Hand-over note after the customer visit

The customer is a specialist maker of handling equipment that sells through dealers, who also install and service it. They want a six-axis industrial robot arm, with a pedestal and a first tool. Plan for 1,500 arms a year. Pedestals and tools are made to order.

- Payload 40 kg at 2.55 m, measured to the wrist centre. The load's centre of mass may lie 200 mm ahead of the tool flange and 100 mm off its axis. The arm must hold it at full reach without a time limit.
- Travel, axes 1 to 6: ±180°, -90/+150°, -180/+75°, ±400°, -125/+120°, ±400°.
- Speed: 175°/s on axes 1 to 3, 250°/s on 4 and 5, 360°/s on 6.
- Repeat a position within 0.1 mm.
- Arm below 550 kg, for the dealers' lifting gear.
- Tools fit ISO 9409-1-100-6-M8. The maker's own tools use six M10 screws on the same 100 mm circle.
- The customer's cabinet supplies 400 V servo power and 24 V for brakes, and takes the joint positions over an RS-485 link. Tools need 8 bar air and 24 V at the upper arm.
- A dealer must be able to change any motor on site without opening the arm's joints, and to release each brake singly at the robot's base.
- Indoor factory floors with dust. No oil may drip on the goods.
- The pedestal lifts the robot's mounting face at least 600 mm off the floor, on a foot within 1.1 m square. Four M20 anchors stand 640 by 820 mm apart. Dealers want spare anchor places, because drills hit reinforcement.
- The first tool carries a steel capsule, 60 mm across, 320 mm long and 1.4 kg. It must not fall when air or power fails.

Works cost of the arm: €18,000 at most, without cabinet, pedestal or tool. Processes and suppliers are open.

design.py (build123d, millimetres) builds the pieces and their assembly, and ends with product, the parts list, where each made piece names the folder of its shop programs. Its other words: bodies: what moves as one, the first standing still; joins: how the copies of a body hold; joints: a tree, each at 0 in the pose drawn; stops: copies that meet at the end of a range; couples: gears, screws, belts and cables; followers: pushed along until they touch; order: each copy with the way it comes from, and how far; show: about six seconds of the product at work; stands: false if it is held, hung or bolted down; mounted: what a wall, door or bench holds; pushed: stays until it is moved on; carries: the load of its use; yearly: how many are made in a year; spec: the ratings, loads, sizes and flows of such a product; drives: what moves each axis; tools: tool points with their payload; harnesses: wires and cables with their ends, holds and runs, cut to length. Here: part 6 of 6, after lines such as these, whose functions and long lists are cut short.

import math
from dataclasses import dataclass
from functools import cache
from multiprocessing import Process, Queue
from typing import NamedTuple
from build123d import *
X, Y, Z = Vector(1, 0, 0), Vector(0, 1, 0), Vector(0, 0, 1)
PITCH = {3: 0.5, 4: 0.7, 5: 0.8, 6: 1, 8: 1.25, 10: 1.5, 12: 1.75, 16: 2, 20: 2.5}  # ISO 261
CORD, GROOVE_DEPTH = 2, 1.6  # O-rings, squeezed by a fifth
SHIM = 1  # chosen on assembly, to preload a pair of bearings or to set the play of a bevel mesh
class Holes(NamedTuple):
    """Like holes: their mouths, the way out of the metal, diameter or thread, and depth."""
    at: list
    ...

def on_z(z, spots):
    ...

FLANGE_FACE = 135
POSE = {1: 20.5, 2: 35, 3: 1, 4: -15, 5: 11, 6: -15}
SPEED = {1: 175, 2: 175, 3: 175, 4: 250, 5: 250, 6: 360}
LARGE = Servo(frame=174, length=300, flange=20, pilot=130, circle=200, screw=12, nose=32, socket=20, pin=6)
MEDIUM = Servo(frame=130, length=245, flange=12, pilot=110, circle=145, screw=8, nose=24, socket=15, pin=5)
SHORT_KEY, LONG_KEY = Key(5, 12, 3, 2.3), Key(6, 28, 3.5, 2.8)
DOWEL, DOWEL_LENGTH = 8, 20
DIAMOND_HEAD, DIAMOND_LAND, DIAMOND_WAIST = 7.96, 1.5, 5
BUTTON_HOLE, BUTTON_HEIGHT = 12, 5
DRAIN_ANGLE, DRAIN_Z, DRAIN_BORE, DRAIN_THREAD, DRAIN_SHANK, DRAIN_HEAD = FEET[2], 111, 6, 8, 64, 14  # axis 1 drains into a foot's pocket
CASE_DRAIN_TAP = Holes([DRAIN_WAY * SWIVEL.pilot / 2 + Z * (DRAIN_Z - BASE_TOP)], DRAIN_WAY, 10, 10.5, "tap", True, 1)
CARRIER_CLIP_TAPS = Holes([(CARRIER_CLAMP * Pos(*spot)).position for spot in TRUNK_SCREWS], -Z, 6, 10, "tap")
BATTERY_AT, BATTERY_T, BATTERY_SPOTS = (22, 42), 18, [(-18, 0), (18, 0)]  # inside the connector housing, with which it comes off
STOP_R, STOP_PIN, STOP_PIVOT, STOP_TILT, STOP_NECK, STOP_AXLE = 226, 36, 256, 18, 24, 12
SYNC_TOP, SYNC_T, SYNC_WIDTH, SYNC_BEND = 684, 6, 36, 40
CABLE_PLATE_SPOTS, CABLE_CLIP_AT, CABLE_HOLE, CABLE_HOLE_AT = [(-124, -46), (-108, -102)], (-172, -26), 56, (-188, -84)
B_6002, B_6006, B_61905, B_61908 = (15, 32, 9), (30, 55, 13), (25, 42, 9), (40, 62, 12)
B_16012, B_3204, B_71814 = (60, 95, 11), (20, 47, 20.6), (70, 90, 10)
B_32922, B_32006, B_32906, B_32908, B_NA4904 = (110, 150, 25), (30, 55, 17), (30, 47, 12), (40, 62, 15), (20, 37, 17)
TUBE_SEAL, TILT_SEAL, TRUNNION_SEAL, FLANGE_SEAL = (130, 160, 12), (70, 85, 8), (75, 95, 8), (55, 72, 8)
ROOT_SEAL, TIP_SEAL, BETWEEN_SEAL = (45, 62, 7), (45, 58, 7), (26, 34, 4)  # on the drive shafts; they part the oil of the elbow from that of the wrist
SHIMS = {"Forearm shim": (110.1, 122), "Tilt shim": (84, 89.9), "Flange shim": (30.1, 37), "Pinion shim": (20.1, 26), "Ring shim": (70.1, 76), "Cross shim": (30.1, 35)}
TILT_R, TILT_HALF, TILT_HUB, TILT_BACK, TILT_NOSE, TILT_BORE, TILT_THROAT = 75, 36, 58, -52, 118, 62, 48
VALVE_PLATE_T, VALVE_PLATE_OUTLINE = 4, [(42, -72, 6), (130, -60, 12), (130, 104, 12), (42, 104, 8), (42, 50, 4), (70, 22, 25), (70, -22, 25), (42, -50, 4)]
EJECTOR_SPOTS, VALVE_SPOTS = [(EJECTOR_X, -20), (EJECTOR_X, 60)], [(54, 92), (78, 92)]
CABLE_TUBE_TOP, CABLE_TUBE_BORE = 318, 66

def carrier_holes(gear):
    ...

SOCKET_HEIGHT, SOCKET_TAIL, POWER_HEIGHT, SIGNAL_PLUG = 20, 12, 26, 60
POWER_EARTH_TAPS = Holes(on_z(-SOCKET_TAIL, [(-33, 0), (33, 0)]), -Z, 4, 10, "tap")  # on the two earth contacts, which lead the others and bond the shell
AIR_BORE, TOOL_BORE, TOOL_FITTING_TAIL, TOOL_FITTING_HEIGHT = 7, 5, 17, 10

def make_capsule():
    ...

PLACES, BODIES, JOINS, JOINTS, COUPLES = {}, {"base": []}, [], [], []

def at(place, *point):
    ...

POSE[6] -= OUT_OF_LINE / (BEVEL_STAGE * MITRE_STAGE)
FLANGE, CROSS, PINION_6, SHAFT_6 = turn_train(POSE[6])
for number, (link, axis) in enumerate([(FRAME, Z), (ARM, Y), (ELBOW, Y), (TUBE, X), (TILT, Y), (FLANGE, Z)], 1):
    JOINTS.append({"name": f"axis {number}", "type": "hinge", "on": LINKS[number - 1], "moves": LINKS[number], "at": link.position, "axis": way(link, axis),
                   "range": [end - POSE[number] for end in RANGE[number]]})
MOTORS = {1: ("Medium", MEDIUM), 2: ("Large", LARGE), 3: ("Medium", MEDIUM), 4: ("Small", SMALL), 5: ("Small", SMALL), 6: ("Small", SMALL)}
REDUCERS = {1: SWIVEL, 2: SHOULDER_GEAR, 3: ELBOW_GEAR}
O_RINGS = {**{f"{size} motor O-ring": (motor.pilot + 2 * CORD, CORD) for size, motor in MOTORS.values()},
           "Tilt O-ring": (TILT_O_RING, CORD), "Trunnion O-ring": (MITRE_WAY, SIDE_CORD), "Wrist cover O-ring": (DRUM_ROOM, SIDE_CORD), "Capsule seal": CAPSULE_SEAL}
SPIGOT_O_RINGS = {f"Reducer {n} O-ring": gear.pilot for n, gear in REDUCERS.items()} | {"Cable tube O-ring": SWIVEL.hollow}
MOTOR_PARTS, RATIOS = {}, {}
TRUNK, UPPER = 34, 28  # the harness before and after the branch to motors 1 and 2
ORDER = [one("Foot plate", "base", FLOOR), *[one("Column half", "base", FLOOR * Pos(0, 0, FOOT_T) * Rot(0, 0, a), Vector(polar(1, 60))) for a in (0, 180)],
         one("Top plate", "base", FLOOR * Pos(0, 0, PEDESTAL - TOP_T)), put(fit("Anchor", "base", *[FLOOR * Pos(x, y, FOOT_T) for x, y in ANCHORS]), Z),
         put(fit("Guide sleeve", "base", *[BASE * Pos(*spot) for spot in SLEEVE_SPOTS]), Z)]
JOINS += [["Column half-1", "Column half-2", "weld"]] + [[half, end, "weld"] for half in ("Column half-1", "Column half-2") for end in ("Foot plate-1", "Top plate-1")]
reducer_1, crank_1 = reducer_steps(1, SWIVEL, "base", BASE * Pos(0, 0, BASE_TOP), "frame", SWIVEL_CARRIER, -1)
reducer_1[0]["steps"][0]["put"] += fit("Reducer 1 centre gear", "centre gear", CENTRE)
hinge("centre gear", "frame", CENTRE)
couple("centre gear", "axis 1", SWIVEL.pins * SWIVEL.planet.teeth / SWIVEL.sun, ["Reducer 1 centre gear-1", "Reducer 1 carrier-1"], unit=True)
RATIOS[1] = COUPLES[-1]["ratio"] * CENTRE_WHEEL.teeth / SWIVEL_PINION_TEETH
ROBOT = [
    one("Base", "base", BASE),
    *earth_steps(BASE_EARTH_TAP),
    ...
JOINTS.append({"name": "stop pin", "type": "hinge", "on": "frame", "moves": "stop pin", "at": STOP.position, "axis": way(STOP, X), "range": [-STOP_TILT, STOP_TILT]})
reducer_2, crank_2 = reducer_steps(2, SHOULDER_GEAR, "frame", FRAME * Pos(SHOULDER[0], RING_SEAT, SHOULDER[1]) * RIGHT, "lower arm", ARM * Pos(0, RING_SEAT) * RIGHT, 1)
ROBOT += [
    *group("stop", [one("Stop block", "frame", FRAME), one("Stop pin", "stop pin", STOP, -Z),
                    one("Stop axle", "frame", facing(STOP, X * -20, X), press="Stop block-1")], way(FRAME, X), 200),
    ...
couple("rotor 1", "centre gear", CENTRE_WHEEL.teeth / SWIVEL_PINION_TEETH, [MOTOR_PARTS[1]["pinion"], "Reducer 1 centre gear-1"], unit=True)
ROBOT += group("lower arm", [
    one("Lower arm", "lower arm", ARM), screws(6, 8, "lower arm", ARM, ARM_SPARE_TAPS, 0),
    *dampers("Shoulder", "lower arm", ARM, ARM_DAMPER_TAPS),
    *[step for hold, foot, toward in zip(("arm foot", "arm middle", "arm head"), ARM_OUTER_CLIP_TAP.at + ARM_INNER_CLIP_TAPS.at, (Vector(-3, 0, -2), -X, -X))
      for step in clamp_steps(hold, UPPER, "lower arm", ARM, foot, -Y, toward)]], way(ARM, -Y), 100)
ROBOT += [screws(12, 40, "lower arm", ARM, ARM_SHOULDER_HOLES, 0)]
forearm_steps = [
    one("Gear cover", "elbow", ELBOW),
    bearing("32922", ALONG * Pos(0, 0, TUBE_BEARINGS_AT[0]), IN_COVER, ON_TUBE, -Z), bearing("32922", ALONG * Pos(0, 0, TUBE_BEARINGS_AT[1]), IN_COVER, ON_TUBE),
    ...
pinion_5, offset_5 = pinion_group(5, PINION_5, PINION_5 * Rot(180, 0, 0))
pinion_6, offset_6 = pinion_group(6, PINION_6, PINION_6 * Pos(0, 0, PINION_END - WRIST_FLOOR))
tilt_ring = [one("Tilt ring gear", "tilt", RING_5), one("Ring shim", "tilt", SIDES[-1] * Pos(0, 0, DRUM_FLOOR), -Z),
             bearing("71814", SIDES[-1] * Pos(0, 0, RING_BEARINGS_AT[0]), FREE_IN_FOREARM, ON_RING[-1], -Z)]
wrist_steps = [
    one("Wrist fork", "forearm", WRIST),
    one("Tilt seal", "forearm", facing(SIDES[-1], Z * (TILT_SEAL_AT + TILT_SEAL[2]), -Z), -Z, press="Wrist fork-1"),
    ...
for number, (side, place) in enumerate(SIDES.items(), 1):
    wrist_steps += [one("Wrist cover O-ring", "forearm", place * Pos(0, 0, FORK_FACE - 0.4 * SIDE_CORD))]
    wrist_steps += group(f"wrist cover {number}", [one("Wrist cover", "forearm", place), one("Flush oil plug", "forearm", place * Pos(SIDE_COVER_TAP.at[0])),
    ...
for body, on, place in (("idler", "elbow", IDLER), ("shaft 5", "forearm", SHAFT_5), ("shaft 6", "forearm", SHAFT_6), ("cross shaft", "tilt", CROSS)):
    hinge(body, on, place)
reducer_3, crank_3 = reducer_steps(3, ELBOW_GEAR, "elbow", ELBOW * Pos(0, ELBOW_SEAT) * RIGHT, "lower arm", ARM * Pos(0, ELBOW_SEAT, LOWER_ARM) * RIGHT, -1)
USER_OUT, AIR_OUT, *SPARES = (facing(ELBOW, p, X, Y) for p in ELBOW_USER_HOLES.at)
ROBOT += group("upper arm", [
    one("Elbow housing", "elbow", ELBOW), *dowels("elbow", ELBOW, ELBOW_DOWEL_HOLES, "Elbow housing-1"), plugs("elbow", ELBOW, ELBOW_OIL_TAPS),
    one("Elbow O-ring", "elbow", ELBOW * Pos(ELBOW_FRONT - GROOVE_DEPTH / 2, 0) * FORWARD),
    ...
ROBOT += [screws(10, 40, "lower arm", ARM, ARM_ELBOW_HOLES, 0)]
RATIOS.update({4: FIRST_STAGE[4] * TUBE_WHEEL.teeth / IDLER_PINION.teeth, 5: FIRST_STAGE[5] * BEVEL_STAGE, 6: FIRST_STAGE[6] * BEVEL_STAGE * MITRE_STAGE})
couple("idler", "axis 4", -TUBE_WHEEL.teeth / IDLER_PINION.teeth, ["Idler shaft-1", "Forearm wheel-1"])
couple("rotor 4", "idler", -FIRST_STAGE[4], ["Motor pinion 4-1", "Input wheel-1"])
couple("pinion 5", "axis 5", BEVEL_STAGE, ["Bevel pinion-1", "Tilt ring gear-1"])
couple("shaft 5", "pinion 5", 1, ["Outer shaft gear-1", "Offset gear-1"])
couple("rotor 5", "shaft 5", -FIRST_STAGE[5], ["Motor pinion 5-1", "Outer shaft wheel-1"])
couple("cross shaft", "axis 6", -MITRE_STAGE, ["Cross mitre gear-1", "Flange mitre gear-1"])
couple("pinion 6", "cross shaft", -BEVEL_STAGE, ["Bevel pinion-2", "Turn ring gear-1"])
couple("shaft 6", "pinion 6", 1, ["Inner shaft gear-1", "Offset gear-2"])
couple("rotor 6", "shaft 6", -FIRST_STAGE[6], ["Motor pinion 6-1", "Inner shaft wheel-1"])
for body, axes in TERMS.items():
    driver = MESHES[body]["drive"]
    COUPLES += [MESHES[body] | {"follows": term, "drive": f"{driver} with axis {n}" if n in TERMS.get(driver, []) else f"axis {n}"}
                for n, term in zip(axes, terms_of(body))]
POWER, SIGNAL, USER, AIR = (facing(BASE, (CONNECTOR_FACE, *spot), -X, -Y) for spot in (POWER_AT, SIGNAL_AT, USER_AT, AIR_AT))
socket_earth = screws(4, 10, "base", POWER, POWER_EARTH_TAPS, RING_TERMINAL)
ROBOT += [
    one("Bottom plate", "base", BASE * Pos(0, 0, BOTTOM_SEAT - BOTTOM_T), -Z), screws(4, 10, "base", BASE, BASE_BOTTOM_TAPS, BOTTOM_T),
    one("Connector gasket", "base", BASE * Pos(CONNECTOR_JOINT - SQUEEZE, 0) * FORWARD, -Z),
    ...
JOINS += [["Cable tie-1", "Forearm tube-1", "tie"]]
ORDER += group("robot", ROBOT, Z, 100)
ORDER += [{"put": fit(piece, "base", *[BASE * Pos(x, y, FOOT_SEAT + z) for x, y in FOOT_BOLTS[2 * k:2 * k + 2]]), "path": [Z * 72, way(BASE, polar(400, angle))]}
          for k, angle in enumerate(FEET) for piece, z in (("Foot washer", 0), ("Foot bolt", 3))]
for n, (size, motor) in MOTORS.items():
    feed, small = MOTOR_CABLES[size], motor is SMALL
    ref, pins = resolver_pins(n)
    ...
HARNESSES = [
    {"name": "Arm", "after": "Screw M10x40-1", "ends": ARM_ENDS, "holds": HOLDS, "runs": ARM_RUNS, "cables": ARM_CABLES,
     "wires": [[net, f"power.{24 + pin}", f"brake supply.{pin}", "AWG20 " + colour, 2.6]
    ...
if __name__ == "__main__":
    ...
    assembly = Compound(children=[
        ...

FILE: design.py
        PLACES["Capsule"][0] * make_capsule(),  # Capsule-1
    ])


# ================================================================ Product
BLUE, WHITE, BLACK = "#0f3f9f paint", "#ececf0 paint", "black paint"
IRON, LIGHT_CASTING, PLATE, GEAR_STEEL, SHAFT_STEEL = "ductile iron", "aluminium A356", "mild steel S235", "case-hardening steel 16MnCr5", "alloy steel 42CrMo4"
MADE = [(PLATE, WHITE, ["Foot plate", "Column half", "Top plate"]),
        (IRON, BLUE, ["Base", "Frame", "Lower arm", "Forearm tube", "Tilt housing"]),
        (LIGHT_CASTING, BLUE, ["Elbow housing", "Gear cover", "Wrist fork"]), (LIGHT_CASTING, BLACK, ["Connector housing"]),
        ("aluminium 6061-T6", BLUE, ["Wrist cover"]), ("PC-ABS V0", BLUE, ["Rear cover"]),
        (PLATE, BLUE, ["Base cover", "Guide bracket", "Arm cover", "Cable plate"]), (PLATE, "#10182c paint", ["Shoulder bracket"]),
        (PLATE, "zinc steel", ["Valve plate"]), (SHAFT_STEEL, "zinc steel", ["Stop block", "Stop pin", "Stop post"]),
        (PLATE, "steel", ["Guide sleeve"]), ("structural steel S355", "steel", ["Cable tube"]), (PLATE, "steel", ["Bearing retainer", "Bearing spacer"]),
        (SHAFT_STEEL, "steel", ["Motor pinion 4", "Motor pinion 5", "Motor pinion 6", "Input wheel", "Outer shaft wheel", "Inner shaft wheel", "Idler shaft",
                                "Forearm wheel", "Outer shaft gear", "Inner shaft gear", "Offset gear"]),
        (GEAR_STEEL, "steel", ["Bevel pinion", "Tilt ring gear", "Turn ring gear", "Cross mitre gear", "Flange mitre gear"]),
        (SHAFT_STEEL, "steel", ["Outer drive shaft", "Inner drive shaft", "Tool flange"]),
        ("PA12", BLACK, ["Capsule holder"]), ("FR4", "green plastic", ["Measurement board", "Brake release board"]),
        (SHAFT_STEEL, BLUE, ["Shoulder damper core", "Elbow damper core"]), ("rubber NBR", "#0f3f9f plastic", ["Shoulder damper sleeve", "Elbow damper sleeve"]),
        (SHAFT_STEEL, "steel", ["Tilt trunnion"]), (PLATE, "steel", ["Bearing sleeve"]), (PLATE, BLUE, ["Button guard"]),
        ("rubber NBR", "black rubber", ["Cover gasket", "Connector gasket"]), (PLATE, "zinc steel", ["Bottom plate"])]
PIECES = {name: {"folder": name.lower().replace(" ", "_"), "material": material, "finish": finish} for material, finish, names in MADE for name in names}
# cap screws are of class 12.9, set with thread lock; plugs and fittings without a seal of their own get thread sealant
PIECES.update({name: {"bought": "ISO4762 " + name.split()[1]} for name in PLACES if name.startswith("Screw")})
PIECES.update({name: {"bought": "ISO7089 " + name.split()[1]} for name in PLACES if name.startswith("Washer")})
PIECES["Screw M10x25"]["finish"] = PIECES["Screw M6x8"]["finish"] = "zinc steel"
PIECES.update({name: {"bought": standard} for name, standard in (("Foot bolt", "ISO4017 M16x65"), ("Foot washer", "ISO7089 M16"), ("Dowel", "ISO2338 8x20"),
                                                                 ("Lock nut", "ISO7040 M6"), ("Earth screw", "ISO4762 M6x12"))})
PIECES.update({name: {"bought": f"ORING {inside}x{cord}"} for name, (inside, cord) in O_RINGS.items()})


def bought(name, what, material="steel", finish=None, **words):
    PIECES[name] = {"bought": what, "material": material, "finish": finish or material, **words}


def thread(d, start, end, male=True, pitch=None):
    return {"male": male, "d": d, "pitch": pitch or PITCH[d], "from": Vector(start), "to": Vector(end)}


def stud(d, length, pitch=None):
    return [thread(d, Z * 0, Z * -length, pitch=pitch)]


def tapped(holes):
    return [thread(holes.d, p, p - holes.out * holes.depth, False, holes.fine) for p in holes.at]


MOTOR_RATINGS = {"Large": ("5 kW", 24, 75, 5000, 24000), "Medium": ("2 kW", 9.5, 30, 5000, 10000), "Small": ("1 kW", 4.8, 14, 3000, 5600)}  # N m rated and peak, top rpm, grams
MOTOR_SHARES = {"housing": (0.17, "aluminium", BLUE), "cap": (0.05, "aluminium", BLUE), "stator": (0.43, "steel", "copper"), "rotor": (0.2, "steel", None),
                "brake": (0.11, "steel", "blackened steel"), "resolver": (0.02, "steel", "brass"), "bearing": (0.01, "steel", None)}
for size, motor in dict(MOTORS.values()).items():
    for name, (share, material, finish) in MOTOR_SHARES.items():
        bought(f"{size} motor {name}", f"AC servomotor 400 V {MOTOR_RATINGS[size][0]} {MOTOR_RATINGS[size][3]} rpm with 24 V brake and resolver", material, finish,
               grams=round(share * MOTOR_RATINGS[size][4]))
# N m that the reducers, and the wrist's teeth and splines, bear without end and at peak; the drives limit their current to it
GEARING = {1: (1960, 4900), 2: (3630, 7800), 3: (1225, 3000), 4: (165, 330), 5: (165, 330), 6: (75, 150)}

for number, gear in REDUCERS.items():
    for name in [name for name in PLACES if name.startswith(f"Reducer {number}")]:
        bought(name, f"two-stage cycloidal reducer {GEARING[number][0]} Nm, ratio {RATIOS[number]:.0f}, with input gear",
               *(("rubber FKM", "black rubber") if "seal" in name else ()))
    PIECES[f"Reducer {number} case"]["finish"] = PIECES[f"Reducer {number} carrier"]["finish"] = BLUE
    PIECES[f"Reducer {number} carrier"]["threads"] = tapped(CARRIER_CLIP_TAPS if gear.hollow else carrier_holes(gear))
PIECES["Reducer 1 case"]["threads"] = tapped(CASE_DRAIN_TAP)
for code, kind, size in (("6002", "C3 ball", B_6002), ("6006", "C3 ball", B_6006), ("61905", "C3 ball", B_61905), ("61908", "C3 ball", B_61908),
                         ("16012", "ball", B_16012), ("NA4904", "needle roller", B_NA4904),
                         ("3204", "double-row angular-contact", B_3204), ("71814", "angular-contact", B_71814), ("32922", "taper roller", B_32922),
                         ("32006", "taper roller", B_32006), ("32906", "taper roller", B_32906), ("32908", "taper roller", B_32908)):
    for name in ("inner ring", "outer ring", "cage"):
        bought(f"Bearing {code} {name}", f"{kind} bearing {code}, " + " x ".join(map(str, size)))
for name, size in (("Forearm seal", TUBE_SEAL), ("Tilt seal", TILT_SEAL), ("Trunnion seal", TRUNNION_SEAL), ("Flange seal", FLANGE_SEAL), ("Root seal", ROOT_SEAL),
                   ("Tip seal", TIP_SEAL), ("Inner shaft seal", BETWEEN_SEAL)):
    bought(name, "radial shaft seal " + " x ".join(map(str, size)), "rubber FKM", "black rubber")
for motor in (LARGE, MEDIUM):
    bought(f"Cross pin {motor.pin}x{motor.nose}", f"heavy-duty coiled spring pin ISO 8748, {motor.pin} x {motor.nose}", "spring steel", "blackened steel")
for bundle, fixing in ((TRUNK, "two screws"), (UPPER, "one screw")):
    bought(f"Cable clamp {bundle}", f"hinged cable clamp {bundle} mm that snaps shut by hand, {fixing}", "PA6", "black plastic")
for length in (8, 10):
    bought(f"Board spacer {length}", f"hexagon spacer M3 x {length}, tapped through", "brass", threads=[thread(3, Z * length, Z * 0, False)])
for name, bore_d in SPIGOT_O_RINGS.items():
    bought(name, f"O-ring {bore_d - 2 * CORD} x {CORD}", "rubber NBR", "black rubber")
for name, (inside, outside) in SHIMS.items():
    bought(name, f"shim ring {inside:.0f} x {outside:.0f} x {SHIM}, from a set in steps of 0.02")
for key in (SHORT_KEY, LONG_KEY):
    bought(f"Key {key.width}x{key.length}", f"parallel key DIN 6885 A {key.width} x {key.width} x {key.length}")
bought("Sealing cap", f"sealing cap {TILT_BORE} x 8", "rubber NBR", BLUE)
bought("Wrist O-ring", "O-ring 150 x 2", "rubber NBR", "black rubber")
bought("Elbow O-ring", "O-ring 285 x 2", "rubber NBR", "black rubber")
bought("Sealing washer", "bonded seal washer M12 for class 12.9 screws, steel ring hardened to 300 HV")
bought("Grommet", f"open grommet for a {CABLE_HOLE} mm hole", "rubber NBR", "black rubber")
bought("Cable gland", f"split multi-cable sealing plug for a {CABLE_TUBE_BORE} mm bore", "rubber NBR", "black rubber")
bought("Button cap", f"sealing cap for a push button, {BUTTON_HOLE} mm hole", "silicone", "black rubber")
bought("Stop axle", f"hardened dowel pin ISO 8734, {STOP_AXLE} m6 x 40")
bought("Diamond pin", f"hardened locating pin with diamond head {DIAMOND_HEAD}, shank {DOWEL} p6, {DOWEL_LENGTH} long")
bought("End washer", "heavy washer DIN 6340, 13 x 35 x 5")
bought("Anchor", "concrete anchor M20 with nut and washer", finish="zinc steel")
bought("Oil plug", "screw plug M12 with collar and seal", finish="blackened steel", threads=stud(12, 9))
bought("Flush oil plug", "screw plug M12 with collar and seal, painted", finish=BLUE, threads=stud(12, 9))
bought("Drain pipe", f"oil-line extension piece, M10 x 1 male to M12 female, {DRAIN_SHANK + DRAIN_HEAD} long", finish="zinc steel",
       threads=stud(10, DRAIN_THREAD, 1) + tapped(Holes([Z * (DRAIN_SHANK + DRAIN_HEAD)], Z, 12, 10)))
bought("Toothed washer", "serrated lock washer DIN 6798 A 6.4", "spring steel", "zinc steel")
bought("Relief valve", "pressure relief valve M12, 0.5 bar", "brass", finish=BLUE, threads=stud(12, 9))
bought("Hose clamp", "hose clamp DIN 3015, 30 mm", "PP", "#10245a plastic")
bought("Clamp knob", "knurled knob with M6 stud", "PA6", "black plastic", threads=stud(6, SYNC_T))
bought("Battery", "lithium battery pack 9 V 1.5 Ah, three CR123A cells, with lead", "ABS", "black plastic", grams=60, threads=tapped(Holes(on_z(0, BATTERY_SPOTS), -Z, 3, 6)))
bought("Power socket", "heavy-duty bulkhead socket, size 16 B, 32 crimp contacts and leading earth, 500 V 16 A", "aluminium", "grey paint", grams=260,
       threads=tapped(POWER_EARTH_TAPS))
bought("Power plug", "heavy-duty hood plug, size 16 B, 32 poles and leading earth, side entry", "aluminium", "grey paint", grams=350)
bought("Signal socket", "M23 signal socket, M20 x 1.5 thread", "brass", "nickel", threads=stud(20, SOCKET_TAIL, 1.5))
bought("Signal plug", "M23 signal plug", "brass", "nickel", grams=110)
bought("User socket", "M12 feed-through, 4 poles, M16 x 1.5 thread", "brass", "nickel", threads=stud(16, SOCKET_TAIL, 1.5))
bought("Air fitting", "bulkhead air fitting M16 x 1.5", "brass", "nickel", threads=stud(16, 12, 1.5))
bought("Blanking plug", "blanking plug M16 x 1.5", "brass", "nickel", threads=stud(16, 8, 1.5))
bought("Tool fitting", "push-in air fitting, self-tapping 8 mm thread", "brass", "nickel", threads=stud(8, TOOL_FITTING_TAIL, -1))
bought("Vacuum ejector", "vacuum ejector with non-return valve, blow-off port, filter and silencer", "aluminium", "#c8cac4 plastic", grams=320,
       threads=tapped(Holes(on_z(0, EJECTOR_SPOTS), -Z, 4, 10)))
bought("Solenoid valve", "double 3/2 solenoid valve 24 V 2 W", "aluminium", "#b8ae9c plastic", grams=180, threads=tapped(Holes(on_z(-VALVE_PLATE_T, VALVE_SPOTS), Z, 4, 10)))
bought("Cable tie", "double-loop cable tie 5 x 500", "PA6", "white plastic")
bought("Capsule", "time capsule 60 x 320", "stainless steel 304", "stainless steel", grams=1400, prop=True)

# Supply: the cabinet, which is left out, holds the six drives and the two-channel stop circuit that cuts them.
#   400 V motor phases: cabinet, power floor cable, power socket, one screened cable to each motor (14 A on axis 2, 7 A on 1 and 3, 2.5 A on 4 to 6).
#   Protective earth: the leading contacts of the power socket, its shell, and a 4 mm2 wire each to the base and to the connector housing; a core to each motor's housing.
#   24 V 5 A brake supply and brake release line: power socket, brake release board, a 1.5 A fuse, a 30 V clamp and one pair to each brake.
#     The cabinet opens the release line with two contacts and has no diode across it.
#   24 V 0.3 A and the serial link: signal floor cable, signal socket, measurement board, three screened pairs to each resolver.
#     Without that supply the 9 V battery runs the whole board, through a 1 A fuse, while an axis runs down or a brake button is pressed.
#   User 24 V 2 A and air at 8 bar: base sockets to elbow sockets, then outside along the forearm to the valve and the ejector.
TURNS_WITH = {5: {"with": "axis 4"}, 6: {"with": "axis 5"}}  # motor 6 turns with axis 4 as well
EFFICIENCY = 0.87
PAYLOAD = 40
product = {
    "name": "Six-axis industrial robot, 40 kg at 2.55 m, on a pedestal",
    "yearly": 1500,  # of the arm; the pedestal and the tool are made to order
    "pieces": PIECES, "bodies": BODIES, "joins": JOINS, "joints": JOINTS, "couples": COUPLES, "order": ORDER,
    "followers": [{"joint": "stop pin", "between": ["Stop pin-1", "Base-1"], "pushed": True}],
    # the ranges are the controller's; the stop pin and the dampers of axes 2 and 3 meet just beyond them
    "stops": [{"joint": "stop pin", "at": end, "between": ["Stop pin-1", "Frame-1"]} for end in (-STOP_TILT, STOP_TILT)],
    "drives": [{"joint": f"axis {n}", "by": [MOTOR_PARTS[n]["stator"], MOTOR_PARTS[n]["rotor"]], "speed": SPEED[n], "brake": True, **TURNS_WITH.get(n, {}),
                "rated": round(min(MOTOR_RATINGS[size][1] * RATIOS[n] * EFFICIENCY, GEARING[n][0])),
                "peak": round(min(MOTOR_RATINGS[size][2] * RATIOS[n] * EFFICIENCY, GEARING[n][1]))} for n, (size, _) in MOTORS.items()],
    "tools": [{"on": "Tool flange-1", "at": at(FLANGE, Z * FLANGE_FACE), "payload_kg": PAYLOAD}],
    "carries": [{"on": ["Tool flange-1"], "newtons": round(9.81 * PAYLOAD)}],
    "harnesses": HARNESSES,
    "stands": False, "mounted": ["Foot plate-1", "Anchor-1", "Anchor-2", "Anchor-3", "Anchor-4"],
    "show": [{"move": {"axis 1": -70, "axis 2": -30, "axis 3": -15, "axis 4": 100, "axis 5": -70, "axis 6": -90}, "seconds": 1.6},
             {"move": {"axis 1": -20, "axis 2": 10, "axis 3": -15, "axis 4": 15, "axis 5": 48, "axis 6": 60}, "seconds": 1.6},
             {"move": {"axis 1": -20, "axis 2": 26, "axis 3": 0, "axis 4": 15, "axis 5": 17, "axis 6": 60}, "seconds": 1.2},
             {"move": {"axis 1": 30, "axis 2": -10, "axis 3": -10, "axis 4": 15, "axis 5": 63, "axis 6": 0}, "seconds": 1.4},
             {"move": {f"axis {n}": 0 for n in POSE}, "seconds": 1}],
    "spec": {"grams": 465000 + 287000, "volts": 400,  # the arm, and the pedestal by its plates
             "flows": [{"of": "air", "bar": 8, "in": at(AIR, Z * 10), "out": at(AIR_OUT, Z * 10), "bore": AIR_BORE - 1}]},
}
